Hi, small fabs and university labs keep asking us for a dual stack spin rinse dryer: two independent heads, one above the other, each taking one cassette of 25 wafers. The upper head takes 125 mm wafers and the lower 100 mm. Both cassettes are 143 long. The 125 is 85 over the feet, 141 over the body, 152 over the top flanges and 128 high. The 100 is 115, 115, 133 and 116, with its end walls cut down to 100 over the middle 80. Count on 1.2 kg wet. Both heads together should do 400 wafers an hour, and each must reach at least 2,500 rpm. Wafers may touch only plastic, and the cassette must stop upright so it pulls straight out. We expect to build 150 machines a year.

With the doors shut it has to fit 520 mm wide, 1.9 m high and 900 mm deep including its pipe ends, and weigh under 200 kg dry. Keep both door centres between 850 and 1,700 mm off the floor, and let the doors open at least 90°. The site gives one 120 V, 30 A outlet (NEMA L5-30), nitrogen and DI water at about 2.4 bar on 3/8 inch tube, a 1-1/2 inch pipe for waste water and a 1-1/4 inch pipe for exhaust. Stay under 8 L/min of water and 200 L/min of nitrogen a head. It gets flushed with dilute hydrogen peroxide.

Two things I won't bend on. A door stays locked until its wafers stand still, even if power or gas fails. And a leak has to shut off the water and the mains before anything reaches the floor. We're a normal equipment maker: machine shop, sheet metal and welding, plastics fabrication, and the usual outside firms for castings, mouldings, extrusions, printing, polishing and coatings.

# The design

**What the brief comes down to**

- 400 wafers an hour is 50 wafers every 450 s. I plan 60 s of rinse, 10 s to blow the water manifold empty, 90 s of fast spin and 60 s of slow warm spin. That is 220 s, leaving 230 s for stopping and handling.
- I design for 2,800 rpm (293 rad/s).
- A loaded 125 cassette weighs about 0.9 kg dry, with its centre 6.75 mm off the axis. That gives 0.9 × 0.00675 × 293² = 520 N of rotating force unless it is balanced.
- A 30 A outlet carries 24 A continuously.

**Decisions**

1. **Axis tilted 10°, mouth high.** A vertical axis needs a lid and hand room above each bowl, so the lower head would have to slide out with its water, gas and drain lines. A level axis leaves water at the door and nothing holding the cassette in. At 10° the 219 mm bowl falls 38 mm to a drain at the back, and a 1.2 kg cassette leans inward with 2 N.

2. **Controllers between the heads.** Inside the hoods they would share the damp space, and a hood would have to come off to reach them. A drawer needs only the 125 mm between the lower hood and the upper head board. The stack is then 773 + 404 + 125 + 404 = 1,706 mm, with door centres at 985 and 1,514. Eight cables follow the 300 mm drawer travel in two energy chains.

3. **Tube frame, plastic skin.** About 15 m of 25 × 2 square 304 tube weighs 21 kg. Solid bar of that size would weigh about 74 kg and break the mass limit. Polypropylene (PP) clads it, 12 mm on the base and 8 mm on the hoods. The front feet stand 185 mm behind the front face, so the rear feet have lugs for M12 floor anchors.

4. **Rotors shaped to the cassettes.** Each is 222 across and passes a 244 mouth with 11 mm a side. Four 20 × 20 × 3 angles of 316L guide the cassette with 0.5 mm a side. PTFE-sleeved rods stand 1.5 mm off the wafer edges. Holes, and on the lower one a weight too, balance each rotor with its cassette and wafers aboard.

5. **Direct drive, non-touching seal.** A belt would shed dust near the wafers. A 375 W brushless motor on the shaft gives 375 / 293 = 1.28 N m. A lip seal on the 35 mm hub would rub at 5 m/s, so a labyrinth with a 0.4 mm gap, purged with nitrogen, faces the bowl. A magnetic fluid seal stands behind it.

6. **The door seal is also the lock.** A face gasket would need a separate bolt and interlock, and its squeeze would push the floating bowl back. Here the bladder round the window swells 3.5 mm into a channel in the bowl mouth, 1 mm deeper than the mouth itself. A latching valve and a check valve keep it swollen without power or gas. Apart from a hand release under the hood, venting needs a pulse through the drive's standstill relay.

7. **Bowl and motor float, the door does not.** Four rubber mounts carry the bowl and motor. Front plate and door stand on rigid posts, so only the seal, the drain's rubber sleeve, looped tubes and bowed wires bridge the two.

8. **A cam sets the rotor upright.** A servo would need an absolute encoder and a position loop that suits every load. Instead a 145 N gas cylinder works a lever with arms of 84 and 60 mm, so its roller presses a heart-shaped cam with 203 N and turns it into a notch from any angle off the cam's tip.

9. **Plastic valves worked by nitrogen.** The pilot acts on 939 mm², so 2.07 bar lifts with 194 N against a 131 N spring. All eight shut when the gas or their signal goes.

10. **Heat within the outlet.** Warming 150 L/min of nitrogen by 60 K takes about 180 W; a 375 W cartridge does it. Two 290 W blankets warm each bowl. With motors and controls I budget 2,800 W for the machine, or 23.3 A before motor losses and power factor.

11. **Leaks are caught twice.** Each head stands in a steel tray with lips 20 high. A 60 mm weir, 14 mm deep, passes about 10 L/min into a 4-litre pan in the base. A float switch in either tray or the pan drops the contactor, which cuts the mains to both heads and closes both water inlet valves.

**How it is made, at 150 a year**

- Trays, plates, brackets and covers: 304 sheet, laser cut and bent, so a changed hole needs no tool.
- Panels: PP sheet, routed, with 3 mm rebates that locate the welds. Inside corners are at least 3.2 in radius.
- Bowls: a rolled 316L shell with turned ring and hub, welded and electropolished.
- Motor housing: turned aluminium, with spigots that centre the parts.
- Valve bodies and cylinders: milled PVDF. Pistons: turned PTFE.
- Door seal, seal base and valve diaphragm: moulded rubber, the only pieces worth moulds here. Flat gaskets are die cut.
- Rotors: welded, polished, then balanced in two planes.
- Bought: stators and magnets, bearings, fluid seals, drives, supplies, heaters, nozzles, solenoids, regulators, mains gear, slides, chains, connectors and mounts.

**Order of assembly**

1. Weld the frame. Fit pan, feet, deck, services and drawer bay.
2. Build each bowl with its manifolds and heater blankets. Add motor, bracket, positioner and rotor.
3. Set that unit on its board and tray. Add valves, back, heater cartridge, front plate and door.
4. Slide each head in from the front and fit its hood.
5. Plug in the cables; fit the utility panel, tubes and cord.
6. Test earth, insulation and leaks, then close the base.

**Check against the brief**

The model that follows has none of the changes called for below yet, and all of them hold up its release.

- Width 520: met, 468 over the side screws.
- Height 1.9 m: met, 1,706.
- Depth 900: met, 816 from emergency button to drain outlet.
- Mass 200 kg: budgeted at 150 kg. Adding up the pieces gives nearer 176, still inside; to be weighed.
- Door centres: met, 985 and 1,514.
- Doors 90°: met, 125° upper and 102° lower. Wide open, the upper handle reaches about 150 mm past the cabinet's left side.
- Cassettes: met cold, with 0.5 mm a side. Not shown hot: 60 K warmer, a PP or PFA cassette grows about 1 mm over its 152 flanges, which is all the play. The rails' spacing and the rotors' front openings, which are as tight, must be worked out for that.
- Plastic-only contact: met, as the wafers stand in the cassette and the nearest thing to them, at 1.5 mm, is PTFE.
- 2,500 rpm: motor rated for 2,800; to be tested loaded.
- 400 wafers an hour: to be tested, as drying time decides it.
- Outlet: missed with both heads and the control supply at full load, as 2 × (3.1 + 4.8 + 4) + 0.4 = 24.2 A, against 24 A. Each controller must hold its blankets off while its motor runs up; to be worked out, then tested with both heads heating and spinning.
- Supply and waste connections: met, 9.53 tube ends and 48.3 and 42.2 pipe. Nitrogen and water have two inlets each; whether the site brings two tubes of each or needs tees is to be asked.
- Water 8 L/min: to be tested. Eight nozzles pass 10.4 L/min at a full 2 bar; I estimate that line losses leave 6 to 7.
- Nitrogen 200 L/min: about 157 estimated while drying; to be tested.
- Peroxide flush: to be tested, above all on the seals and the acrylic window.
- Stopping upright: to be tested. The motor must first nudge the cam off its tip, where the roller can't turn it; how is still open.
- Door lock: to be tested. The seal keeps its gas when power or supply fails, but how hard a pull the 1 mm step of the channel bears is still to be measured. Missed with a cut seal tube, which would free the door while the rotor still brakes. So each front plate needs a bolt after all, shut by a spring and drawn only through the standstill relay, with a hand release; the drive may start only with it home. Its place, strength and wiring are still to be worked out.
- Leaks in heads and base: to be tested by flooding; the mains stays live up to the contactor and in the control supply, under their cover, and the buyer has yet to say whether it may. Missed at the joint ahead of each inlet valve, which stays under pressure: the pan catches 4 litres, then the site's tap must be shut. Both valves must move out to that tap, so that the pan's switch shuts off this joint too. How they mount there, and how their cables leave the machine, is still to be worked out. The site tubes' joints outside the panel drip past the pan, so they need a tray that drains into it. Missed too behind the heads, where the water tubes rise in the open and a burst can spray past the pan. These tubes need sleeves that drain into the pan, their bore to be worked out for a full burst.

Trade-offs, open wherever a change is named: an empty upper rotor is out of balance by that same 520 N at full speed, the lower by 350 N, and neither should be run fast. A vibration switch on each bowl must stop such a run. It is missed so far: its wiring is still to be worked out, as the head's control and sensor cables have no spare core, and its level is to be found by test. The inflated seal carries some vibration from bowl to door. During a power failure the hood must come off to reach the seal's hand release. Hood screws are reached from the sides, so a machine in a tight row must be pulled out first. That undoes its floor anchors, so these screws must move to the back. The lower release must be reached from there too: from the front, the drawer bay hides it, and from behind, the head's steel back still stands in the way. How the hood is held from behind, and where that back opens, is still to be worked out.

design.py (build123d, millimetres) builds the pieces and their assembly, and ends with product, the parts list, where each made piece names the folder of its shop programs. Its other words: bodies: what moves as one, the first standing still; joins: how the copies of a body hold; joints: a tree, each at 0 in the pose drawn; stops: copies that meet at the end of a range; loops: pins that close a linkage; springs: their two ends; cables: drawn only; order: each copy with the way it comes from, and how far; show: about six seconds of the product at work; bends: pressed aside as the other moves; yearly: how many are made in a year; spec: the ratings, loads, sizes and flows of such a product; drives: what moves each axis; tools: tool points with their payload; harnesses: wires and cables with their ends, holds and runs, cut to length. Part 1 of 9:

FILE: design.py
"""Dual stack spin rinse dryer: two tilted heads in a stainless frame on a polypropylene base."""

from bisect import bisect
from itertools import accumulate
from math import asin, atan, copysign, cos, degrees, hypot, radians, sin, tan

from build123d import *


# ---------------------------------------------------------------- threads and holes
PITCH = {3: 0.5, 4: 0.7, 5: 0.8, 6: 1, 8: 1.25, 10: 1.5, 12: 1.75}
CLEAR = {3: 3.4, 4: 4.5, 5: 5.5, 6: 6.6, 8: 9, 12: 12.5, 16: 16.5, 20: 20.5, 25: 25.5, 30: 30.5}
PIPE_16, PIPE_8, PIPE_4, PIPE_38 = 7.72, 9.73, 13.16, 16.66  # ISO 7-1 ports Rp 1/16, 1/8, 1/4 and 3/8, parallel, in which the fittings' taper threads seal
PITCH.update({PIPE_16: 0.907, PIPE_8: 0.907, PIPE_4: 1.337, PIPE_38: 1.337, 16: 1.5, 20: 1.5, 22: 1, 25: 1.5, 30: 1.5})
CORE = {size: round(size - pitch, 1) for size, pitch in PITCH.items()}  # tap drills
LINE_D, PILOT_D = 9.53, 3.2  # 3/8 inch process tube, 1/8 inch pilot tube
BUTTON_HOLE = 22.3  # IEC 60947-5-1 panel hole
BUTTON_WALL, BUTTON_POCKET = 6, 42  # such a button clamps 6 at most, so a thicker panel is sunk from behind
LINE_HOLE, PILOT_HOLE, LAMP_HOLE = 16, 6, 8.2  # for the grommets of both tubes, and for the lamps
VENT_SLOT, ROUTER_R = (70, 4), 3.2  # cooling slots; the least inside corner of a routed panel
UP, DOWN, LEFT, RIGHT, FRONT, BACK = (0, 0, 1), (0, 0, -1), (-1, 0, 0), (1, 0, 0), (0, -1, 0), (0, 1, 0)
SIDES = (-1, 1)

# ---------------------------------------------------------------- heads in the tower
TILT = 10  # the spin axis rises toward the door
SIN, COS, TAN = sin(radians(TILT)), cos(radians(TILT)), tan(radians(TILT))
PP, THIN_PP, SHEET = 12, 8, 2
REBATE = 3  # depth of the rebates and grooves that locate the PP panels for welding
HEAD_Y = (154, 128)  # upper, lower: where the axis meets the front plate
HEAD_Z = (1302, 773)  # undersides of the head boards
AXIS_Z = 212
ROTOR_TURN = (0, 9.5)

# ---------------------------------------------------------------- cables, connectors and ties
CORD_D, FEEDER_D, SWITCH_CABLE_D, PANEL_LEAD_D, PROBE_CABLE_D = 15, 8.5, 5, 6, 4.4
DRAWER_CABLES = {"Control": (6.6, 16), "Sensor": (5.5, 12), "Motor": (6.1, 12), "Controller": (5.7, 12)}  # diameter and gland
SIGNAL_CABLES = {"12x0.25 cable": 7.4, "5x0.25 cable": 5.2, "3x0.25 600 V cable": 4.5, "12x0.14 cable": 5.8, "8x0.14 screened cable": 5.4, "5x0.14 screened cable": 4.7,
                 "4x0.14 flex cable": 3.9, "3x0.14 cable": 3.5, "2x0.14 PTFE cable": 3}  # diameters
SHELLS = {12: (16, 15, 32), 17: (20, 22, 43), 23: (25, 28, 53)}  # circular connectors by coupling thread (M12: IEC 61076-2): panel thread, and the angled plug's diameter and tail
SOCKET_FLANGE, SOCKET_NOSE, SOCKET_TAIL, COUPLING_NUT = 3, 13, 12, (5, 19)
HEAD_SOCKETS = {"Feeder": (17, -160, 205), "Controller": (12, -139, 165), "Motor": (12, -118, 70), "Sensor": (12, -100, 150), "Control": (23, -77, 105),
                "Leak": (12, -56, 55), "Probe": (12, 95, 225)}  # shell, and place on the head's back
MAINS_GLAND, FEEDER_GLAND, SWITCH_GLAND, GLAND_PITCH, GLAND_THREAD_L, CORD_THREAD_L = 25, 16, 12, 1.5, 8, 18
TIE_H, TAB_L, CORD_CLIP_H = 8, 7, 18  # the saddle of a tie mount; a push-on tab

# ---------------------------------------------------------------- frame
TUBE, TUBE_WALL, TUBE_R = 25, 2, 3
FRAME_W = 438
FRAME_IN = FRAME_W - 2 * TUBE
POST_X = (FRAME_W - TUBE) / 2
FRONT_POST_Y = 185.5
REAR_POST_Y = 735.5
FRAME_BOTTOM, FRAME_TOP = 87, 1695
DECK_Z = HEAD_Z[1]
LOW_RAIL_Z, DECK_RAIL_Z = FRAME_BOTTOM + TUBE / 2, DECK_Z - PP - TUBE / 2
BAY_RAIL_Z, TOP_RAIL_Z = HEAD_Z[0] - TUBE / 2, FRAME_TOP - SHEET - TUBE / 2
TOE_Y, KEEPER_Y = 73, 24  # front faces of the toe rail and of the deck's front rail
POST_FRONT, FRAME_BACK = FRONT_POST_Y - TUBE / 2, REAR_POST_Y + TUBE / 2
SIDE_RAIL_L, FRAME_MID = REAR_POST_Y - FRONT_POST_Y - TUBE, (FRONT_POST_Y + REAR_POST_Y) / 2
RAIL_SCREW_X = 140
HEEL_X, HEEL_Y, HEEL_PIN_D, HEEL_PIN_L, HEEL_PIN_HOLE, HEEL_DEPTH = 170, 5.5, 4, 32, 4.1, 8  # two pins stand 7 high in the heel of the service panel
SIDE_SCREW_Z, FACE_SCREW_Z = (180, 450, 700), (135, 225, 400, 655)
FOOT_BLOCK_H, FOOT_D, FOOT_THREAD = 20, 50, 12
RIVET_NUT_D, RIVET_NUT_HEAD, RIVET_NUT_L = 7, 9, 11  # countersunk M5 rivet nut as set
VENT_D = 3  # in each tube that its welds close
CLIP_RAIL_Y, CLIP_RAIL_B, CLIP_RAIL_T, CLIP_RAIL_Z = 738, 16, 3, (1120, 675, 480, 890)  # under the drawer, under the deck, in the base, and behind the lower head
RISER_X, CLIP_H, HOSE_CLIP_H = (-146, -120, 140, 160), 15, 30
UPPER_CLIP_X, DROP_CLIP_X, TWIN_PITCH = (-166, -56), (112, 80), 16  # feeder and leak cable going up; the drawer's cables going down, two to a clip
DECK_CLIPS = ([(128, 290, 0), (-28, 415, 65), (-157, 540, 0)], [(160, 290, 0), (52, 415, 65), (-65, 540, 0)])  # the feeders and the leak cables cross under the deck, above all plumbing
GANTRY_Y, GANTRY_TOP, GANTRY_TUBE_X, GANTRY_VALVE_X, GANTRY_CORD_X = 470, 200, (-140, -90, -10, 45), (-45, 15), -122
HOSE_D, UNION_L, UNION_GRIP = 38, 44, 14

# ---------------------------------------------------------------- base
BASE_DEPTH = FRAME_BACK + PP
BASE_BOTTOM, BASE_TOP, BASE_CORNER_R = FRAME_BOTTOM - PP, 782, 14
SIDE_TOE_Y, KNEE_R, PAN_FRONT = 63, 30, 66
NOTCH_PLAY, NOTCH_R = 3, 5  # where a panel passes a tube
PANEL_W, PANEL_Y, PANEL_TOP, KNEE_Z = 436, 12, DECK_Z, 374
KNEE_LIP = 6  # covers the tongue of the kick panel
HOOK_Y, HOOK_Z, HOOK_L, HOOK_H, HOOK_SLOT, HOOK_NOSE = 22, 600, 38, 30, 9, 2  # behind the service panel, over a screw head in each base side
HOOK_THREAD_L, HOOK_CORE_L = 7.5, 9  # the drill's point stays 1.7 under the side's outer face
PANEL_CLIP_AT, PANEL_CLIP_REACH, KEY_NOTCH = (134, 660), 9, 8  # grips the buttons' cable; lets a key reach the lower hood's screws
KICK_Z = FRAME_BOTTOM + TUBE
KICK_LEAN = degrees(atan((TOE_Y - PANEL_Y) / (KNEE_Z - KICK_Z)))
PANE_W, PANE_H, PANE_Z, PANE_T = 218, 227, 498.5, 5
PANE_SHEET, PANE_SCREWS = (260, 243, 5), [(x * 120, z * 95) for x in SIDES for z in SIDES]  # the pane laps its opening from behind
STOP_X, OFF_X, ON_X, BASE_BUTTON_Z = -80, 12, 64, 676
HEAD_BUTTON, BASE_BUTTON = (8, 21), (13, 25)  # height and bore of the bezel
LATCH_X, LATCH_Z, LATCH_W, LATCH_H, LATCH_RIM = 181, 683, 36, 86, 3
LATCH_PIVOT, LATCH_SWING, LATCH_SCREW_Y, PAWL_W, PAWL_T, PAWL_HEEL = (6, -7), 60, -33, 12, 5, 5
PAWL_DEPTH = KEEPER_Y + TUBE - PANEL_Y
DECK_OPENING = (344, 82, 679)  # width, length and middle of the way for hoses, cables and the trays' overflow
LEDGE_SCREW_X = 150
UTILITY_TOP = 260
SERVICE_X, INLET_X = (-82.5, -27.5, 27.5, 82.5), (-165, -125, -45, 5)  # nitrogen upper, lower; water lower, upper
SERVICE_T, SERVICE_BOTTOM, SERVICE_TOP, REGULATOR_Z, GAUGE_Z, INLET_Z = 1.5, 120, 670, 470, 560, 230
STUB_OUT, STUB_IN, STUB_COLLAR, STUB_COLLAR_D, LINE_BORE = 24, 40, 5, 26, 6.3
STUB_THREAD, STUB_THREAD_L, STUB_ROOT, STUB_RELIEF, STUB_FILLET, STUB_FLATS = 16, 24, 13.7, 3, 1.5, 22
INLET_VALVE_L, INLET_VALVE_B, INLET_VALVE_H = 64, 30, 55
INLET_VALVE_Y, INLET_VALVE_FEET = BASE_DEPTH + UNION_GRIP - STUB_IN, [(s * 9, INLET_VALVE_L / 2 + s * 10) for s in SIDES]  # its rear end; two M4 in its base
SHELF_X, SHELF_Z, SHELF_W, SHELF_L, SHELF_LEG, SHELF_T = sum(INLET_X[2:]) / 2, INLET_Z - INLET_VALVE_B / 2, 86, 64, 50, 3
SHELF_SCREWS = [(s * 28, -18) for s in SIDES]
DIN_Z, DIN_L, DIN_SCREW_X, DEVICE_H, DEVICE_D, DEVICE_NOSE = 272, 350, 168, 85, 51.5, 45  # shoulder and nose to DIN 43880
RAIL_DEVICES = {"Isolator": (36, [-112]), "Control breaker": (18, [-84.5]), "Contactor": (36, [-57]), "Breaker": (18, [-29.5, -11]), "Control supply": (36, [17]),
                "Mains terminals": (12, [57.5, 70]), "Control terminals": (12, [82.5 + 12.5 * k for k in range(6)]), "End clamp": (8, [47, 155.5])}  # width and places
POLE_DEPTH, POLE_PITCH, AUX_DEPTH, AUX_PITCH, SUPPLY_POLE_X = 30, 8, 12, 5.5, -9  # the devices' clamps
TIERS = [(DEVICE_H / 2 - 10 * k, 21 + 10 * k) for k in range(3)]  # the mouths of a terminal block's clamps
DUCT_X, DUCT_Z, DUCT_H, DUCT_D, DUCT_WALL, DUCT_SCREW_X = (-175, 160), 354, 25, 50, 1.2, (-130, -10, 135)
DEVICE_WINDOW = (-131, 36)  # the handles stand through the cover
POWER_COVER_H, POWER_COVER_D, POWER_COVER_T, POWER_COVER_BRIM = 200, 54, 1, 20
POWER_SCREWS = [(x * 170, z * 112) for x in SIDES for z in SIDES]
MAINS_GLAND_X, FEEDER_GLAND_X, SWITCH_GLAND_X, POWER_GLAND_Z, MAINS_AT = -112, (22, 50), [74 + 22 * k for k in range(6)], 190, (-140, 150)
CORD_COIL_AT, CORD_COIL_R, CORD_COIL_PITCH, WALL_PLUG = (20, 1010), 190, 24, (44, 70)  # the cord lies coiled behind the machine
WALL_PLUG_AT = (CORD_COIL_AT[0] - 50, CORD_COIL_AT[1] + 85)
PLATE_CLIP_Z, PANEL_SOCKET_AT, PANEL_TIES, INLET_SOCKET = (330, 460, 590), (182, 630), [(102, 706), (-34, 706)], (40, 24)
PANEL_TIE_EAR = 14
PANEL_CLIP_SCREWS = [PANEL_CLIP_AT, *[(x, z + PANEL_TIE_EAR) for x, z in PANEL_TIES]]
SERVICE_EARTHS = [(-146, 302, BACK), (-162, 302, BACK), (190, 345, FRONT), (-175, 212, RIGHT)]  # place and way of the lug, in front: upper head, lower head, cover, cord
REAR_EARTHS = [(-165, 196, FRONT), (-186, 140, BACK)]  # behind: leak pan, frame
POWER_COVER_EARTH, FRAME_EARTH_X, DRAWER_COVER_EARTH = (190, -72), -186, (0, 150)
TRAY_EARTHS, BRACKET_EARTH, ARM_EARTH_Y = [(105, 465), (90, 48)], (-130, 42), 44
BACK_EARTHS = [(-163, 135, UP), (-139, 105, UP), (125, 80, DOWN), (-50, 160, LEFT)]  # feeder, controller, tray, motor bracket
LUG_T, LUG_L = 1, 16
LUG_BORES = {"Earth lug": 3.6, "Small earth lug": 2.3}  # DIN 46234 barrels for one wire of 6 mm2, and of up to 2.5 mm2
HEADER_X, HEADER_Z, HEADER_SIZE, HEADER_SPIGOT, HEADER_PORTS, HEADER_PORT_Y = 92.5, 185, (125, 70, 130), (117, 122, 8), 32.5, -38
OUTLET_D, OUTLET_WALL, OUTLET_Z, OUTLET_L = 48.3, 3.7, 150, 50  # 1-1/2 inch pipe, schedule 40, level with the header's floor
EXHAUST_D, EXHAUST_WALL, EXHAUST_Z = 42.2, 3.6, 218  # 1-1/4 inch pipe, schedule 40
LEAK_PAN_W, LEAK_PAN_L, LEAK_PAN_LIP, LEAK_PAN_T, PAN_SWITCH_AT = 380, 515, 24, 1, (136, 330)
PAN_EARTH, PAN_EAR = (-120, 36), 20  # the earth screw stands in an ear above the brim
APRON_Z = (27.5, 31.5)  # the pan's rear lip runs on over the rear rail, rising to the utility panel
SHIELD_W, SHIELD_T, SHIELD_Z, SHIELD_FLANGE, SHIELD_OUT, SHIELD_FALL = 360, 1, 235, 15, 45, 16

# ---------------------------------------------------------------- drawer and its bay
BAY_Y, BAY_Z, DRAWER_W, SEAM = 138, 1180, 259, 1.5
BAY_H = HEAD_Z[0] - 1 - BAY_Z
BAY_L, BAY_SCREW_Y, WALL_TOP = 450, (90, 390), 65
WALL_X = DRAWER_W / 2 + SEAM
BAY_SHIM = (5.3, 10, 1)  # takes up the play between the welded bay and the welded frame
BAY_W = FRAME_IN - 2 * BAY_SHIM[2]
BAY_SIDE_X, SLIDE_WALL_X, WALL_FOOT, CHEEK_W = (BAY_W - PP) / 2, WALL_X + PP / 2, THIN_PP - REBATE, BAY_W / 2 - WALL_X
DRAWER_PUSH, PUSH_ROOM = 5, 7  # the slides' overtravel, of which 3 free the catch; the room behind the drawer's front
SLIDE_T, SLIDE_H, SLIDE_L, SLIDE_Z, SLIDE_SCREW_Y, DRAWER_TRAVEL = 12.7, 35, 400, 35, (60, 383), 300
DRAWER_TRAY_W, DRAWER_TRAY_H, DRAWER_TRAY_Z, DRAWER_SHEET = 2 * (WALL_X - SLIDE_T), 72, 12, 1.5
CONTROLLER_X, LOGIC_Y, SUPPLY_Y, DRIVE_Y = 57, 80, 194, 310
LOGIC_SIZE, LOGIC_HOLES = (100, 130), [(x * 45, y * 60) for x in SIDES for y in SIDES]
SUPPLY_HOLES, DRIVE_HOLES = [(-27.5, 0), (27.5, 0)], [(0, -55), (0, 55)]
DRAWER_GLAND_X, DRAWER_GLAND_Z = [22 * k - 77 for k in range(8)], 58  # the upper head's four cables, then the lower head's
DRAWER_EARTHS = [(s * CONTROLLER_X + x, 240, way) for s in SIDES for x, way in ((-12, RIGHT), (48, LEFT))] + [(0, 142, FRONT)]  # each controller's cable and units; the cover
CHAIN_X, CHAIN_R, CHAIN_SIZE, CHAIN_ROOM, CHAIN_PITCH, CHAIN_LANE, CHAIN_TOOTH = 162, 40, (31, 13), (28, 10), 20, 6.8, 4  # one in each trough beside the drawer
CHAIN_BEND_Y, CHAIN_FIXED_Y, CHAIN_MOVING_Y, CHAIN_FOOT_L, CHAIN_TIE, TIE_PLATE_Y = 225, 245, 395, 32, 12, 432  # one link stays straight at each end of the travel
CHAIN_LOW = THIN_PP + CHAIN_SIZE[1] / 2
CHAIN_HIGH, CHAIN_SCREWS = CHAIN_LOW + 2 * CHAIN_R, [(s * 7, CHAIN_FIXED_Y + 10) for s in SIDES]
TOW_X, TOW_B, TOW_L, TOW_SCREW_Z = 103, 20, 22, (46, 60)  # the arms by which the drawer tows the chains
DRIVE_PORTS = {"hall": (-18, -35, 15, 6), "motor": (10, -35, 21, 12), "mains": (36, -35, 16, 12), "control": (0, -56, 16, 7)}  # middle and size of each socket
SUPPLY_STEP, SUPPLY_CLAMP_X, SUPPLY_CLAMPS, KEYPAD_PORT = 14, 43, {"board": (-32, -23), "fan": (-12, -3), "mains": (14, 23, 32)}, (10, 20, -14)
DRAWER_FRONT_SCREWS = [(x * 90, z) for x in SIDES for z in (25, 60)]
LOGIC_T, STANDOFF_D, STANDOFF_H, SUPPLY_H, DRIVE_STEP = 1.6, 4.2, 8, 30, 20
LOGIC_PORTS = {"harness": (-22, 54), "drive": (8, 54), "supply": (30, 54), "keypad": (-30, -52)}  # middles of the connectors
FAN_X, FAN_Z, FAN_SIZE, FAN_T, FAN_BORE, FAN_HUB = (-44, 44), 25, 40, 10, 38, 20  # they draw air in at the cover's vents and along the drives' fins
FAN_SCREWS, FAN_SLOTS = [(x * 16, y * 16) for x in SIDES for y in SIDES], {3: 36, 9: 32, 15: 20}  # a 40 mm fan's holes; height and length of the guard's slots
COVER_T, COVER_SCREW_Y, COVER_SCREW_Z, COVER_SKIRT, COVER_VENT_PITCH, COVER_VENTS, KEYPAD_BODY = 1, (30, 250), 62, 16, 14, 8, (80, 100)

# ---------------------------------------------------------------- head: board, hood, back (x across, y rearward, z up from the board's underside)
HOOD_W, HOOD_H, HOOD_FRONT = 386, 404, (-49, -95)
BOARD_W, BOARD_FRONT = HOOD_W - 2 * THIN_PP, -46
HEAD_BACK = 520
HOLD_DOWN_Y, HOOD_SCREW_Y = (31.5, 470), (100, 440)
SINK_D, SINK_DEPTH = {5: 9.5, 6: 11}, 6.5  # counterbores for the screws under the board, by thread
BUSH_D, BUSH_FLANGE_D, BUSH_FLANGE_T, BUSH_PLAY = 14, 22, 4, 0.2  # 930 N of lift on a post press the flange on the board with 4 MPa, the door's weight with 0.6
TRAY_T, TRAY_W, TRAY_Y, TRAY_LIP = 1, 362, (-28.5, 516.5), 20  # it begins at the front plate, ahead of the bowl's mouth
TRAY_TOP = PP + TRAY_T
WEIR_X, WEIR_W, WEIR_SILL = 138, 60, 6  # 5 over the floor, past the float's 4; 6.8 L/min stand 11 over the sill, and it passes 10 L/min at the brim
BAFFLE_W, BAFFLE_D, BAFFLE_DROP, BOARD_NOTCH = 66, 16, 10, 8
TRAY_CORNER, SADDLE_D, SADDLE_Z, TRAY_SWITCH_AT, LEAK_SWITCH_H = 6, 33, 36.5, (-42, 420), 26
MOUNT_X, MOUNT_Y, MOUNT_D, MOUNT_H = 125, (76, 370), 25, 25
ARM_X, ARM_Z, ARM_W, ARM_T, ARM_END, ARM_POST_D, ARM_POST_Y = 171, 73, 16, 16, 76, 12, (22, 66)  # 100 N on the open door's edge bend an arm with 60 MPa
BRIDGE_W, BRIDGE_Y, BRIDGE_TOP, BRIDGE_FOOT, BRIDGE_SCREW_X, BRIDGE_SCREW_Y = 356, (325, 505), 245, 26, 162, (338, 440)
BRIDGE_WINDOW = (120, 150, 15)
BACK_T, BACK_BOTTOM, BACK_TOP, BACK_FLANGE, BACK_SCREW_Y, BACK_SCREW_Z = 1.5, PP + TRAY_LIP + 1, 394, 40, 492, (60, 210)
BACK_ARCH, BACK_VENTS, BACK_VENT_PITCH, BACK_VENT_COUNT = 44, [(40, 160), (20, 330)], (80, 12), (2, 6)
CLINCH_HOLE, CLINCH_D, CLINCH_H = {3: 4.2, 4: 5.4, 5: 6.4}, {3: 6.3, 4: 7.9, 5: 8.7}, {3: 1.5, 4: 2, 5: 2}  # self-clinching nuts, by thread
STRIP_AT, POWER_STRIP_AT, RELAY_AT, RELAY_SCREWS, RELAY_SIZE = (-122, 215), (72, 260), (122, 260), 24, (45, 58, 23)
RELAY_BLOCK_AT, RELAY_BLOCK, RELAY_BLOCK_WALL = (102, 260), (90, 80), 2.5
SPLASH_SIZE, SPLASH_T, SPLASH_BRIM, SPLASH_SCREW_Y = (108, 88, 55), 1, 16, 53  # the roof over relay and mains terminals
STRIP_L, STRIP_SCREWS, STRIP_PITCH, STRIP_PLUGS = 142, 76, 3.81, {"front": (11, -47), "bowl": (10, -2), "valves": (12, 45)}  # ways and middle of each pair of sockets
POWER_STRIP, POWER_TIERS = (6, 9, 34), (4.5, 11.5)  # ways, their pitch, and from the middle to each screw; heights of the two clamps of a way
RELAY_CLAMP_Y, RELAY_CLAMP_Z, RELAY_INPUT_Z, FUSE_AT, FUSE_L = (-18, -6, 6, 18), 14, 19.5, (-118, 220), 30
STRIP_B, STRIP_H, STRIP_FOOT, RISER_H = 24, 16, 6, 25  # strips and relay stand 6 over the tray's brim
BAR_TIES, FRONT_TIES = [(-168, -50, 0), (-168, 62, 0)], [(-82, 165, 90), (60, 168, 90), (125, 120, 45), (168, 30, 0), (168, -50, 0)]  # place and turn of each tie mount
TRAY_TIES = [(-160, 90, 0), (-78, 395, 0), (-72, 340, 0), (-76, 280, 0), (-75, 212, 10), (45, 400, 0), (110, 335, 90)]
BACK_TIES, TUBE_TIE_X, WEB_TIE = [(-75, 195, 90), (15, 205, 90), (60, 100, 0)], (0, 45), (-151, -23)
BOWL_TIES, BRIDGE_TIE_Y, LEG_TIE_Z, ROOF_TIES, RAIL_TIE_X = [(97, -68, -35), (107, 50, 25), (0, 118, 90), (-80, 75, 100)], 338, (175, 115), [(-95, 400, -45), (163, 338, 0)], (13.5, -36.5)
HEATER_CLIP_Y, HEATER_CLIP_H, HEATER_CLIP_BORE, ROD_TIE_W, BLANKET_LEAD, HEATER_PLUG_AT = -92, 26, 5, (-185, -262, -340), (10, -65), (114, -8, -245)
MONITOR_PORTS, MONITOR_DEPTH = {"supply": (3, -8, 8), "cell": (5, 4, -8)}, 60  # ways and middle of its sockets

# ---------------------------------------------------------------- head: front and door (x across, v up the plate, w out along the axis)
PLATE_W, PLATE_BOTTOM, PLATE_TOP = 368, -200, 184
PLATE_FLANGE, PLATE_HOLE = 22, 300
BUTTON_X, BUTTON_V = 153, -161
LAMPS = {"Heater lamp": (-159, 174), "Power lamp": (-159, 157), "Door lamp": (-159, 140), "Spare lamp": (-120, 174)}
MONITOR_AT, MONITOR_CUT, MONITOR_SCREWS = (151.5, 159), (40, 34), [(-39, 3), (-39, 17)]
FEED_AT, FEED_ANGLE, DOOR_LOOP = (-168, -103), 215, [(-9, -6, 14), (-1, -16, 18)]  # the soft tube bears a radius of 6, and keeps 8 all through the door's swing
RING_D, RING_FLAT, RING_T, RING_GAP, RING_EDGE, SIGHT_D = 330, 155, 19, 3, 3, 194
DOOR_SCREW_R, DOOR_SCREW_BORE, DOOR_SCREW_SINK = 135, 9, 9
WINDOW_D, WINDOW_T, PLUG_D, PLUG_L = 290, 10, 238, 22
GROOVE_D, GROOVE_W, GROOVE_AT, FEED_R, FEED_W = 222, 10, -14, 104, 10
FEED_THREAD, FEED_GALLERY, FEED_D, FEED_JET, FEED_SEAT, FEED_SEAT_DEPTH = PIPE_16, 6, 3, 4, 7.2, 1.2
MAGNET_D, MAGNET_T, MAGNET_HOLE, SEAL_WALL, SEAL_CORNER = 10, 3, 10.2, 1, 2
SEAL_BASE_T, SEAL_GRIP, SEAL_STEM_D, SEAL_STEM_L, SEAL_STEM_BORE = 3, 0.6, 4.5, 5, 1.6  # the base is drawn 0.6 into the channel's floor, the stem 0.25 into its hole
HINGE_X, HINGE_W, LEAF_L, LEAF_OUT, LEAF_FRONT, LEAF_BACK = -166, 13, 142, 8, 11, 9
LEAF_SCREW_V, LEAF_SINK, BARREL_X, BARREL_D, BARREL_L = (-48, -16, 16, 48), (9, 5.5), -135, 10, 16  # the leaf's screws draw on steel barrel nuts in the ring
HINGE_BLOCK, HINGE_GAP, HINGE_PIN_IN, LEAF_HEEL, LEAF_BEVEL = 14, 1.6, 12, 3, (7, 5)
HINGE_PIN_D, HINGE_BUSH_D, HINGE_THREAD, HINGE_THREAD_L, HINGE_SLOT = 6, 8, 8, 22, (1.2, 2)
BLOCK_V = LEAF_L / 2 + HINGE_GAP + HINGE_BLOCK / 2
HINGE_BAR_B, HINGE_BAR_T, HINGE_BAR_TOP, HINGE_BAR_BEVEL = 30, 8, 95, 2
PLATE_EDGE = -PLATE_W / 2 - HINGE_X  # seen from the hinge
TENON_HOLE, TENON_D, TENON_L = 10, 9.8, 12  # the hinge blocks reach through plate and bar
DOOR_SWING, DOOR_STOP_T, DOOR_STOP_H, DOOR_STOP_L = (125, 102), 5, 19, 130
STOP_HOLE_D, STOP_HOLE_V, STOP_HOLE_W = 4, 54, 8
STOP_PAD_B, STOP_PAD_T, STOP_PAD_ARM = 5, 2, 15  # 100 N on the open door's edge give 2.5 kN on the pad, 17 MPa in the hinge bushes and 110 in the blocks' tenons
HANDLE_L, HANDLE_OUT, HANDLE_LIP, HANDLE_SCREW_V = 144, 39, 13, 35
CATCH_R, MAGNET_ANGLE, BUMPER_ANGLE, REED_ASIDE = 158, 30, -30, 8  # the magnet's pole faces one end of the reed, whose middle is blind to it

# ---------------------------------------------------------------- head: bowl
BOWL_D, BOWL_WALL, MOUTH_D, BOWL_RING_D = 286, 2, 244, 296
BOWL_R = BOWL_D / 2 + BOWL_WALL
MOUTH_W, SHELL_W, BOWL_BACK_W, BOWL_BACK_T, BOWL_BACK_D, BOWL_FLANGE, BOWL_SPIGOT = -10, -30, -229, 3, 300, 6, 3
NECK_D, MOUTH_BEVEL, CHANNEL_D, CHANNEL_W, SPIGOT_WALL = 260, 2, 246, (-5, -13), 3
HUB_W = BOWL_BACK_W - BOWL_BACK_T
HUB_D, HUB_T, HUB_SPIGOT, HUB_BORE, REGISTER_D, REGISTER_DEPTH, FLANGE_SCREW_R = 158, 14, 100, 35.8, 80, 3, 72
LABYRINTH_D, LABYRINTH, WEEP_SLOT = 42, ((0, 2), (-5, 3), (-9, 2)), (6, 5)  # middle and width of each groove; 0.4 of gap round the drive plate's hub
PURGE_ANGLE, PURGE_Z, PURGE_X, PURGE_ORIFICE = 70, LABYRINTH[1][0], 102, 0.5  # 7 L/min of nitrogen from the gas rail into the middle groove
DRAIN_V, DRAIN_D, DRAIN_WALL, DRAIN_HOLE, DRAIN_FALL, DRAIN_L = -129, 31.75, 1.6, 28.5, 1.5, 272
BRACKET_T, CRADLE_W, BRACKET_HALF, BRACKET_FOOT, TIE_AT, TIE_D = 4, -130, 160, 40, (146, -78), 12
ANKLE_H, FOOT_L = 12, 42  # of the feet that are bent from cradle and motor bracket
CRADLE_KEEL, CRADLE_INSTEP = (55, -167, 10), 95
CRADLE_HORN = [(BRACKET_HALF, -100, 10), (BRACKET_HALF, -62, 5), (140, -62, 3), (113, -105, 3), (95, -100)]  # carries a tie rod, clear of the blanket
WATER_ANGLE, GAS_ANGLE, PAD_TOP, PAD_T, MANIFOLD_MID = 45, 135, 153, 12, -125
MANIFOLD_B, MANIFOLD_L, MANIFOLD_H, GALLERY_Z, GAS_GALLERY_Z = 46, 170, 24, 14, 12
MANIFOLD_SCREWS = [(x * 18.5, y * 76) for x in SIDES for y in (-1, 0, 1)]
PAD_WINDOW = (2 * degrees(asin((MANIFOLD_B + 0.1) / BOWL_D)), MANIFOLD_L + 0.1)  # angle and length
NOZZLE_Y = [(k - 3.5) * 18 for k in range(8)]
NOZZLE_ORIFICE = 1.5  # the eight pass 6 to 7 L/min with the regulator at 1.7 to 2.1 bar
GASKET_T, GASKET_SET, NOZZLE_HOLE, NOZZLE_THREAD, JET_D, PORT_DEPTH = 1.5, 1.25, 12, 8, 1, 11
HEATER_D, HEATER_L, HEATER_FRONT, HEATER_FLAT, HEATER_IN_Y, HEATER_OUT_Y = 36, 190, 54, 16.5, -113, 30
HEATER_BORE, HEATER_DEPTH, HEATER_THREAD_L, HEATER_OUT_D, CARTRIDGE_L, GAS_SENSOR_H = CORE[PIPE_38], 172, 13, 8, 165, 8
HEATER_RELIEF = 10  # flutes that pass the manifold's screws
HEATER_SCREWS, HEATER_SINK_D, HEATER_SINK_Z = [(x * 12, y) for x in SIDES for y in (-38, 46)], 8, 7
HEATER_RING, HEATER_RING_SEAT = (9, 1.5), (12, 1.15)  # the O-ring lies at the edge of the port, squeezed by 23%, so that no crevice is open to the gas
BLANKET_L, BLANKET_ARC, BLANKET_T, BLANKET_MID, BLANKET_DROP = 152, 78, 1.5, -135, 5

# ---------------------------------------------------------------- head: motor and positioner
MOTOR_W = HUB_W - HUB_T
MOTOR_D, STATOR_D, BELL_SCREW_R, FLANGE_T = 130, 110, 60, 10
FRONT_BELL_L, MOTOR_TUBE_L, REAR_BELL_L, LEAD_ANGLES, LEAD_Z = 35, 114, 25, (200, 160), 11  # a gland for the phases and one for the Hall sensors
BELL_SPIGOT, BELL_BORE, BELL_SINK, BELL_RECESS_D, BELL_WEB = 3, 44, (10, 6), 100, 20
LEAD_GLAND, LEAD_THREAD_L, LEAD_CORE, LEAD_CORE_L, LEAD_WAY, LEAD_R, LEAD_FLOOR = 12, 11, 10.5, 24, 16, 41, 5
MOTOR_LEAD_D = 4.5  # either bundle of the stator's leads, in its sleeve
TUBE_W = MOTOR_W - FRONT_BELL_L
REAR_BELL_W = TUBE_W - MOTOR_TUBE_L
BRACKET_W = REAR_BELL_W - REAR_BELL_L
GEAR_W = BRACKET_W - BRACKET_T  # the face that carries the positioner
BRACKET_ARCH, BRACKET_TOP, BRACKET_BORE = -74, [(BRACKET_HALF, 50, 10), (45, 70, 20)], 46
BRACKET_WINDOWS = [(52, 85, 12, (-116, -12)), (60, 52, 12, (112, -29))]
BEARING, BEARING_SEAT, WAVE_GAP, GRIND_RELIEF = (25, 52, 15), 25.01, 2, (24.4, 2)  # 6205 on a k5 seat
FLUID_SEAL, FLUID_SEAL_W, CIRCLIP_GROOVE = (25.2, 47, 10), -251, (49.5, 1.85)  # groove to DIN 472
STATOR_W, STATOR_L, MAGNET_W, MAGNET_L, MAGNET_SEAT = -297, 80, -307, 60, 30
SHAFT_W, SHAFT_END_D, SHAFT_COLLAR_D, SHOULDER_W, KEY_W, KEY_SIZE = -213, 20, 32, -250, (-236, -440), (6, 20)
KEYSEAT_W, KEYSEAT_DEPTH, KEYWAY_W, KEYWAY_TO, SHAFT_THREAD, SHAFT_THREAD_L = 5.97, 3.5, 6.05, 12.8, 12, 21.5  # DIN 6885, P9 in the shaft and D10 in the hubs
DRIVE_D, DRIVE_T, DRIVE_HUB_D, CAP_T, CAP_SEAT, CAP_GROOVE, SCREW_SEAL_SEAT = 100, 10, 35, 8, 2, (29.4, 34.6, 1.5), (13, 4.6)
CAM_W, CAM_T, CAM_HUB, DISC_W, DISC_T, DISC_D = -446, 10, 32, -462, 1.5, 90
CAM_R, CAM_ARM, CAM_BLEND = 24.5, 3.6, 3  # 200 N on the roller give 0.8 N m all along the flanks, against 0.25 of seals and bearings
LEVER_AT, LEVER_W, LEVER_T, LEVER_LEAN, ROLLER_ARM, ROLLER_D, LEVER_BOSS = (36, -60), -434, 6, 8.5, 60, 16, 5
RAM_V, RAM_X, RAM_STROKE, RAM_SIZE, RAM_SCREWS = 24, 76, 25, (70, 56, 26), [(10, 14), (64, -14)]
RAM_PORT, RAM_PISTON = (64, RAM_SIZE[1] / 2, 0), (44, 20)
RAM_W = LEVER_W - LEVER_T / 2
CLEVIS_X = LEVER_AT[0] + (RAM_V - LEVER_AT[1]) * tan(radians(LEVER_LEAN))
CLEVIS_L, CLEVIS_NOSE, CLEVIS_THROAT, CLEVIS_B, CLEVIS_T, CLEVIS_PIN = 21.5, 6.5, 11, 12, 14, 5
LEVER_B, LEVER_BORE, LEVER_BOSS_D, LEVER_PLAY, SENSOR_X, SENSOR_T, SENSOR_POST_D = 16, 10, 12, 0.2, -72, 11.5, 12
CAM_HOLE, CAM_HOLE_R, CAM_HOLE_ANGLES, DISC_HOLE, DISC_HOLE_R, DISC_HOLES = 12, 24, (145, 180, 215), 4.2, 40, 30
SENSOR_POST_L = GEAR_W - DISC_W + (DISC_T - SENSOR_T) / 2
WIDE_WASHER, SHAFT_WASHER = (5.3, 15, 1.2), (13, 24, 2.5)

# ---------------------------------------------------------------- rotors
ROTOR_D, ROTOR_W, ROTOR_FRONT_T, ROTOR_RING_BORE = 222, -45, 6, 184
NEST_L, ROTOR_BACK_T, ROTOR_PILOT, ROTOR_SCREW_R = 150, 8, 40, 38  # the nest takes a 25-wafer cassette, 143 long
NEST_W = ROTOR_W - ROTOR_FRONT_T
DRIVE_W = NEST_W - NEST_L - ROTOR_BACK_T
RAIL_LEG, RAIL_T, ROD_D, SLEEVE_D = 20, 3, 10, 12  # under 90 MPa in the rails at 2800 rpm
RETAINER_D, SLEEVE_BORE = 10, 10.2
# Heel of each angle, and its turn: two take the cassette's feet, two hook over its top flanges.
# The 125 cassette is 85 over the feet, 141 over the body, 152 over the flanges and 128 high; the 100 cassette 115, 115, 133 and 116
# These heights are those of the side walls. A cassette is open on top; the end walls of the 100 are cut down to 100 over the middle 80, under tongue and rods
RAILS_125 = [(-46, -76, 0), (46, -76, 90), (79.5, 59, 180), (-79.5, 59, 270)]
RAILS_100 = [(-61, -68, 0), (61, -68, 90), (70, 55, 180), (-70, 55, 270)]
SIDE_RODS, RETAINERS = [(-76, 10), (76, 10)], ([(0, 67.5)], [(-21, 51), (21, 51)])
RAIL_STALK, FINGER, FINGER_RISE = (11, 7), (28, 7), 18
TAB, TAB_V, TAB_SLOT, TAB_SLOT_V, ROD_LUG = (25, 24, 2), 85, (15, 7, 1.5), 82, (8, 11)
NEST_100 = [(58, -65), (58, -3), (82, -3, 2), (80, 26, 60), (67, 52, 2), (42, 65, 2), (30, 44, 1), (0, 55, 50)]  # the right half of the lower rotor's opening
NEST_LEAD, NEST_LEAD_R = 2.5, 1  # the bevel that leads the cassette in
NEST_MOUTHS = ([(86, 24, (0, -61)), (142, 20, (0, 10)), (153, 24, (0, 44))], [(116, 70, (0, -30)), (20, 20, (-57, 42)), (20, 20, (57, 42))])  # width, height and middle of what is bevelled
PAYLOAD, LOADS = 1200, ([(450, -11), (450, -2.5)], [(350, -10), (240, -2.5)])  # grams, rated; grams and centre of each cassette and of its 25 wafers
BALANCE_R, BALANCE_HOLE, BALANCE_ANGLES = 95, (14, 5), ((240, 300), (34, 90, 146))  # holes in the back balance the loaded rotor in one plane
RING_HOLE, RING_HOLE_ANGLES = (11, 3.5), (84, 96)  # behind the upper rotor's ring: its second plane
RING_EYE_D, RING_EYE_R = 7, 100
WEIGHT_R, WEIGHT_B, WEIGHT_ARC = 102, 12, 33  # behind the lower rotor's face: its second plane

# ---------------------------------------------------------------- head: valves and drain box
GAS_VALVE_X, VALVE_X, VALVE_Y, VALVE_SIZE, SEAT_X = -76, 120, 362, (84, 50), 20  # the heater cartridge draws out past the gas valves
VALVE_BODY_H, VALVE_SEAT_Z, VALVE_IN_Z, VALVE_OUT_Z, VALVE_ROOM = 42, 22, 11, 25, (60, 20, 8)
DIAPHRAGM_SET, VALVE_CYLINDER_H, VALVE_CAP_T, PILOT_Z = 0.8, 34, 23, 19
STEM_D, PISTON_D, PISTON_T, VALVE_LIFT, STEM_RING_Z, SPRING_SEAT, SPRING_POCKET = 10, 36, 8, 3, 29, 2, 19
VALVE_INLET_L, VALVE_SEAT_D, DIAPHRAGM_T, CYLINDER_DEPTH, LEAD_IN, SPRING_BORE, CAP_VENT = 29, 6.5, 1, 19, 0.8, 21, 2
STEM_GROOVE, PISTON_GROOVE = (7.3, 2), (32.4, 2.6)  # both rings slide on the dry side of the diaphragm, squeezed by a tenth
SEAT_CONE_D, SEAT_RING, NOSE_SHOULDER_D, NOSE_LIP_D, NOSE_LIP_T = 10.5, (5, 1.5), 9.2, 6.2, 0.8  # the 90 degree seat squeezes the nose's ring by a fifth before the stem lands in it
FOLD_D, FOLD_ROOM, WEEP_D, BEAD_Z, BEAD_H, BEAD_BORE, BEAD_SEAT = 20, (21, 5), 2, 15, 3, 6.4, 7  # the diaphragm's folds, their vented rooms, and the beads that grip the stems
NOSE_Z = (NOSE_SHOULDER_D - SEAT_CONE_D) / 2
# 109 N shut, against at most 42 of line pressure on the fold and 38 of dry friction, leave 1.3 N a mm on the seat's ring; 131 N lifted, against the pilot's 194
SPRING_D, SPRING_WIRE, SPRING_COILS, SPRING_FREE = 20, 2.2, 5, 39
PISTON_L = VALVE_BODY_H - VALVE_SEAT_Z + DIAPHRAGM_SET + VALVE_CYLINDER_H - VALVE_LIFT
SPRING_L = SPRING_SEAT + VALVE_LIFT + SPRING_POCKET
VALVE_SCREWS, VALVE_FEET = [(x * 36, y * 19) for x in SIDES for y in SIDES], [(-30, -15), (30, -15)]
GAS_RAIL_Y, GAS_RAIL_X, GAS_RAIL_B, GAS_RAIL_H, GAS_RAIL_BORES, GAS_RAIL_STEP = 478, (-162, 122), 30, 22, (CORE[PIPE_4], 10.5), -12
GAS_RAIL_SINK = (8, 2)
GAS_OUT_X = (GAS_VALVE_X - SEAT_X, GAS_VALVE_X + SEAT_X, VALVE_X - SEAT_X)  # drying, idle purge, manifold purge

PURGE_RESTRICTOR_D = 2.5  # holds the manifold purge to 150 L/min, so that the rail keeps its pilot pressure
FILTER_X, FILTER_H, GAS_SWITCH_X, SOLENOID_X, GAS_RAIL_SCREWS = -120, 85, 80, [-74 + 25 * k for k in range(6)], [(-87, 9.5), (64, 9.5)]
SEAL_PILOT, SEAL_REGULATOR_H = 2, 20  # the latching valve that fills the door seal stands on a regulator with a check valve
SEAL_SWITCH_AT, SEAL_SWITCH, SEAL_SWITCH_SCREWS = (0, 382), (28, 24, 30), [(-9, 0), (9, 0)]  # in the seal's tube
WIRE_WAY, WIRE_WAY_Y, SEAL_BARB_Z = (110, 30, 10), 25, 14
FITTING_L, ELBOW_H, ELBOW_L, BARB_L = 20, 12, 20, 9
MADE_UP = {PIPE_16: 6.5, PIPE_8: 6.5, PIPE_4: 9.7}  # how far a taper thread to ISO 7-1 enters
BOX_X, BOX_SIZE, BOX_BOTTOM, BOX_WALL, BOX_EAR, BOX_OUTLET_X = 30, (120, 64, 110), -45, 10, 14, 60
SCREEN_Z, SCREEN_T, SCREEN_LEDGE, SCREEN_SLOT, SCREEN_SLOT_X = 30, 3, 4, (32, 3.5), range(-5, 44, 7)
CUP_D, CUP_H, CUP_WALL, CUP_SPIGOT, CUP_BLEED, PROBE_L = 38, 32, 3, 12, 2.5, 78
NIPPLE_L, NIPPLE_BORE, SEAT_DEPTH, COUPLING_Y, COUPLING_L, COUPLING_D = 33, 26, 14, DRAIN_L - 22, 55, 40
LID_Z, LID_SCREW_EDGE = BOX_SIZE[2] + GASKET_SET, 7
BOX_KEY_R = 20  # the chamber is rounder at the probe's end, so the screen goes in one way only
NIPPLE_SEAT, NIPPLE_SPIGOT, NIPPLE_SPIGOT_L, NIPPLE_COLLAR_D, NIPPLE_COLLAR, BOX_SPOT, BOX_R = 32, 31.9, 8, 38, 3, 40, 11


# ================================================================ features
def at(point, way=UP, x_way=None):
    """The place at point whose z points along way."""
    return Plane(origin=point, x_dir=x_way, z_dir=way).location


def polar(radius, angle):
    return radius * cos(radians(angle)), radius * sin(radians(angle))


def circle_of(radius, count, start=0):
    return [polar(radius, start + 360 * k / count) for k in range(count)]


def level(points, z):
    return [(x, y, z) for x, y in points]


def both_sides(half):
    """A symmetric outline from its right half, listed upward."""
    return half + [(-c[0], *c[1:]) for c in reversed(half) if c[0]]


def outline(corners, plane=Plane.XY):
    """A sketch through corners (u, v) or (u, v, radius)."""
    with BuildSketch(plane) as sketch:
        Polygon(*[c[:2] for c in corners], align=None)
        for u, v, radius in [c for c in corners if len(c) == 3]:
            fillet(sketch.vertices().sort_by_distance((u, v, 0))[0], radius)
    return sketch.sketch


def prism(corners, axis, start, end, mode=Mode.ADD):
    """An outline extruded along X (u, v = y, z), Y (x, z) or Z (x, y)."""
    plane = {"X": Plane.YZ.offset(start), "Y": Plane.XZ.offset(-end), "Z": Plane.XY.offset(start)}[axis]
    extrude(outline(corners, plane), end - start, dir=plane.z_dir, mode=mode)


def oblong(width, height, radius=0, centre=(0, 0)):
    return [(centre[0] + a * width / 2, centre[1] + b * height / 2, radius)[: 3 if radius else 2] for a, b in ((-1, -1), (1, -1), (1, 1), (-1, 1))]


def folded(path, thickness):
    """The section of a sheet along its middle line, bent at an inside radius of one thickness."""
    normals = [((a[1] - b[1]) / hypot(b[0] - a[0], b[1] - a[1]), (b[0] - a[0]) / hypot(b[0] - a[0], b[1] - a[1])) for a, b in zip(path, path[1:])]
    faces = {1: [], -1: []}
    for (u, v), m, n in zip(path, normals[:1] + normals, normals + normals[-1:]):
        reach, turn = thickness / 2 / (1 + m[0] * n[0] + m[1] * n[1]), m[0] * n[1] - m[1] * n[0]
        for side, corners in faces.items():
            corner = (u + side * reach * (m[0] + n[0]), v + side * reach * (m[1] + n[1]))
            corners.append(corner + ((thickness if side * turn > 0 else 2 * thickness,) if turn else ()))
    return faces[1] + faces[-1][::-1]


def block(x, y, z, mode=Mode.ADD):
    """A box between the pairs x, y and z."""
    with Locations((min(x), min(y), min(z))):
        Box(*(abs(b - a) for a, b in (x, y, z)), align=Align.MIN, mode=mode)


def boss(diameter, length, starts=((0, 0, 0),), way=UP, mode=Mode.ADD):
    with Locations(*[at(p, way) for p in starts]):
        Cylinder(diameter / 2, length, align=(Align.CENTER, Align.CENTER, Align.MIN), mode=mode)


def drill(diameter, depth, starts=((0, 0, 0),), way=UP):
    boss(diameter, depth, starts, way, Mode.SUBTRACT)


def drill_to_point(diameter, depth, start, way):
    """A blind hole with the cone that a 118 degree drill leaves."""
    drill(diameter, depth, [start], way)
    with Locations(at(Vector(start) + Vector(way) * depth, way)):
        Cone(diameter / 2, 0, 0.3 * diameter, align=(Align.CENTER, Align.CENTER, Align.MIN), mode=Mode.SUBTRACT)


def tap(size, depth, starts=((0, 0, 0),), way=UP):
    """A blind thread, with its core drilled three pitches deeper."""
    drill(size, depth, starts, way)
    drill(CORE[size], depth + 3 * PITCH[size], starts, way)


def countersink(size, starts):
    """The seat of an ISO 10642 head, sunk toward -z."""
    with Locations(*starts):
        Cone(size / 2, 1.12 * size, 0.62 * size, align=(Align.CENTER, Align.CENTER, Align.MAX), mode=Mode.SUBTRACT)


def turn(profile, mode=Mode.ADD):
    """A profile of (diameter, z) revolved about z."""
    revolve(outline([(c[0] / 2, *c[1:]) for c in profile], Plane.XZ), Axis.Z, mode=mode)


def hexagon(across_flats, start, end, mode=Mode.ADD):
    prism(circle_of(across_flats / 2 / cos(radians(30)), 6), "Z", start, end, mode)


def square_tube(axis, start, end):
    prism(oblong(TUBE, TUBE, TUBE_R), axis, start, end)
    prism(oblong(TUBE - 2 * TUBE_WALL, TUBE - 2 * TUBE_WALL, TUBE_R - TUBE_WALL), axis, start, end, Mode.SUBTRACT)


def span(size):
    return -size / 2, size / 2


def make_ring(bore, outside, length):
    """Washers, sleeves, seals, springs and plain tube."""
    with BuildPart() as ring:
        boss(outside, length)
        drill(bore, length)
    return ring.part


def make_pin(diameter, length, lead=0.5):
    with BuildPart() as pin:
        boss(diameter, length)
        chamfer(pin.edges().filter_by(GeomType.CIRCLE), lead)
    return pin.part


# ================================================================ frame
def rivet_holes(starts, way):
    """Countersunk holes through one wall of a tube, for rivet nuts."""
    drill(RIVET_NUT_D, TUBE_WALL, starts, way)
    with Locations(*[at(p, way) for p in starts]):
        Cone(RIVET_NUT_HEAD / 2, RIVET_NUT_D / 2, 1, align=(Align.CENTER, Align.CENTER, Align.MIN), mode=Mode.SUBTRACT)


def make_rivet_nut():
    with BuildPart() as nut:
        turn([(5, 0), (RIVET_NUT_HEAD, 0), (RIVET_NUT_D, -1), (RIVET_NUT_D, -TUBE_WALL), (RIVET_NUT_HEAD, -TUBE_WALL), (RIVET_NUT_HEAD, -TUBE_WALL - 1), (RIVET_NUT_D, -TUBE_WALL - 1.5),
              (RIVET_NUT_D, -RIVET_NUT_L), (5, -RIVET_NUT_L)])
    return nut.part


def make_post():
    """Holes on both flanks, so that it serves on either side."""
    with BuildPart() as post:
        square_tube("Z", 0, FRAME_TOP - SHEET - FRAME_BOTTOM)
        for s in SIDES:
            rivet_holes([(s * TUBE / 2, 0, z - FRAME_BOTTOM) for z in SIDE_SCREW_Z], (-s, 0, 0))
        rivet_holes([(0, -TUBE / 2, z - FRAME_BOTTOM) for z in FACE_SCREW_Z], BACK)
    return post.part


def make_post_cap():
    with BuildPart() as cap:
        prism(oblong(TUBE, TUBE, TUBE_R), "Z", 0, SHEET)
    return cap.part


def make_foot_block():
    with BuildPart() as foot:
        block(span(TUBE), span(TUBE), (0, FOOT_BLOCK_H))
        drill(FOOT_THREAD, FOOT_BLOCK_H)
    return foot.part


def make_rail(length):
    """Side rails, and the short noses ahead of the front posts; vented underneath."""
    with BuildPart() as rail:
        square_tube("Y", 0, length)
        drill(VENT_D, TUBE_WALL, [(0, length / 2, -TUBE / 2)])
    return rail.part


def make_bay_rail():
    with BuildPart() as rail:
        square_tube("Y", 0, SIDE_RAIL_L)
        rivet_holes([(-TUBE / 2, BAY_Y + PP + y - POST_FRONT - TUBE, 0) for y in BAY_SCREW_Y], RIGHT)
    return rail.part


def make_cross_rail():
    with BuildPart() as rail:
        square_tube("X", *span(FRAME_IN))
        rivet_holes([(s * RAIL_SCREW_X, 0, TUBE / 2) for s in SIDES], DOWN)
    return rail.part


def make_keeper_rail():
    """Carries the deck's front edge; the latch pawls close behind it."""
    with BuildPart() as rail:
        square_tube("X", *span(FRAME_W))
        rivet_holes([(s * LEDGE_SCREW_X, 0, TUBE / 2) for s in SIDES], DOWN)
    return rail.part


def make_toe_rail():
    """The heel pins pass through it, and are welded underneath."""
    with BuildPart() as rail:
        square_tube("X", *span(FRAME_W))
        drill(HEEL_PIN_HOLE, TUBE, [(s * HEEL_X, HEEL_Y - TUBE / 2, TUBE / 2) for s in SIDES], DOWN)
    return rail.part


HOSE_X = [HEADER_X + s * HEADER_PORTS for s in SIDES]


def make_clip_rail():
    """Ties the rear posts together and carries the clips of hoses, tubes and cables."""
    with BuildPart() as rail:
        block(span(FRAME_IN), (0, CLIP_RAIL_T), span(CLIP_RAIL_B))
        drill(CLEAR[4], CLIP_RAIL_T, [(x, 0, 0) for x in (*RISER_X, *UPPER_CLIP_X, *DROP_CLIP_X, *HOSE_X)], BACK)
    return rail.part


def make_clip_gantry():
    """Stands on the low side rails, high enough for the leak pan to slide out under it: tubes and the frame's earth screw on top, cables beneath."""
    t = CLIP_RAIL_T
    with BuildPart() as gantry:
        prism(folded(both_sides([(POST_X, KICK_Z - GANTRY_TOP), (POST_X, -t / 2)]), t), "Y", *span(CLIP_RAIL_B))
        drill(CLEAR[4], t, [(x, 0, 0) for x in (*GANTRY_TUBE_X, *GANTRY_VALVE_X, GANTRY_CORD_X)], DOWN)
        drill(4, t, [(FRAME_EARTH_X, 0, 0)], DOWN)
    return gantry.part


def make_line_clip(diameter, height):
    """Two jaws on a foot with an M4 socket; the line runs along y."""
    with BuildPart() as clip:
        block(span(12), span(12), (0, height - diameter / 2))
        boss(diameter + 6, 12, [(0, -6, height)], BACK)
        drill(diameter, 12, [(0, -6, height)], BACK)
        block(span(0.8 * diameter), span(12), (height, height + diameter), Mode.SUBTRACT)
        drill(4, 8.5)
    return clip.part


def make_twin_clip(diameter, height):
    """Two pairs of jaws on one such foot."""
    lanes = span(TWIN_PITCH)
    with BuildPart() as clip:
        block(span(12), span(12), (0, height))
        boss(diameter + 6, 12, [(x, -6, height) for x in lanes], BACK)
        drill(diameter, 12, [(x, -6, height) for x in lanes], BACK)
        with Locations(*[(x, 0) for x in lanes]):
            block(span(0.8 * diameter), span(12), (height, height + diameter), Mode.SUBTRACT)
        drill(4, 8.5)
    return clip.part


def make_levelling_foot():
    with BuildPart() as foot:
        turn([(0, 0), (FOOT_D, 0), (FOOT_D, 5), (20, 14), (12, 14), (12, 110), (0, 110)])
        hexagon(17, 14, 22)
    return foot.part


def make_anchor_foot():
    """Its lug takes an M12 floor anchor."""
    with BuildPart() as foot:
        add(make_levelling_foot())
        prism(both_sides([(20, 0), (15, 55, 12)]), "Z", 0, 4)
        drill(13, 4, [(0, 41, 0)])
    return foot.part
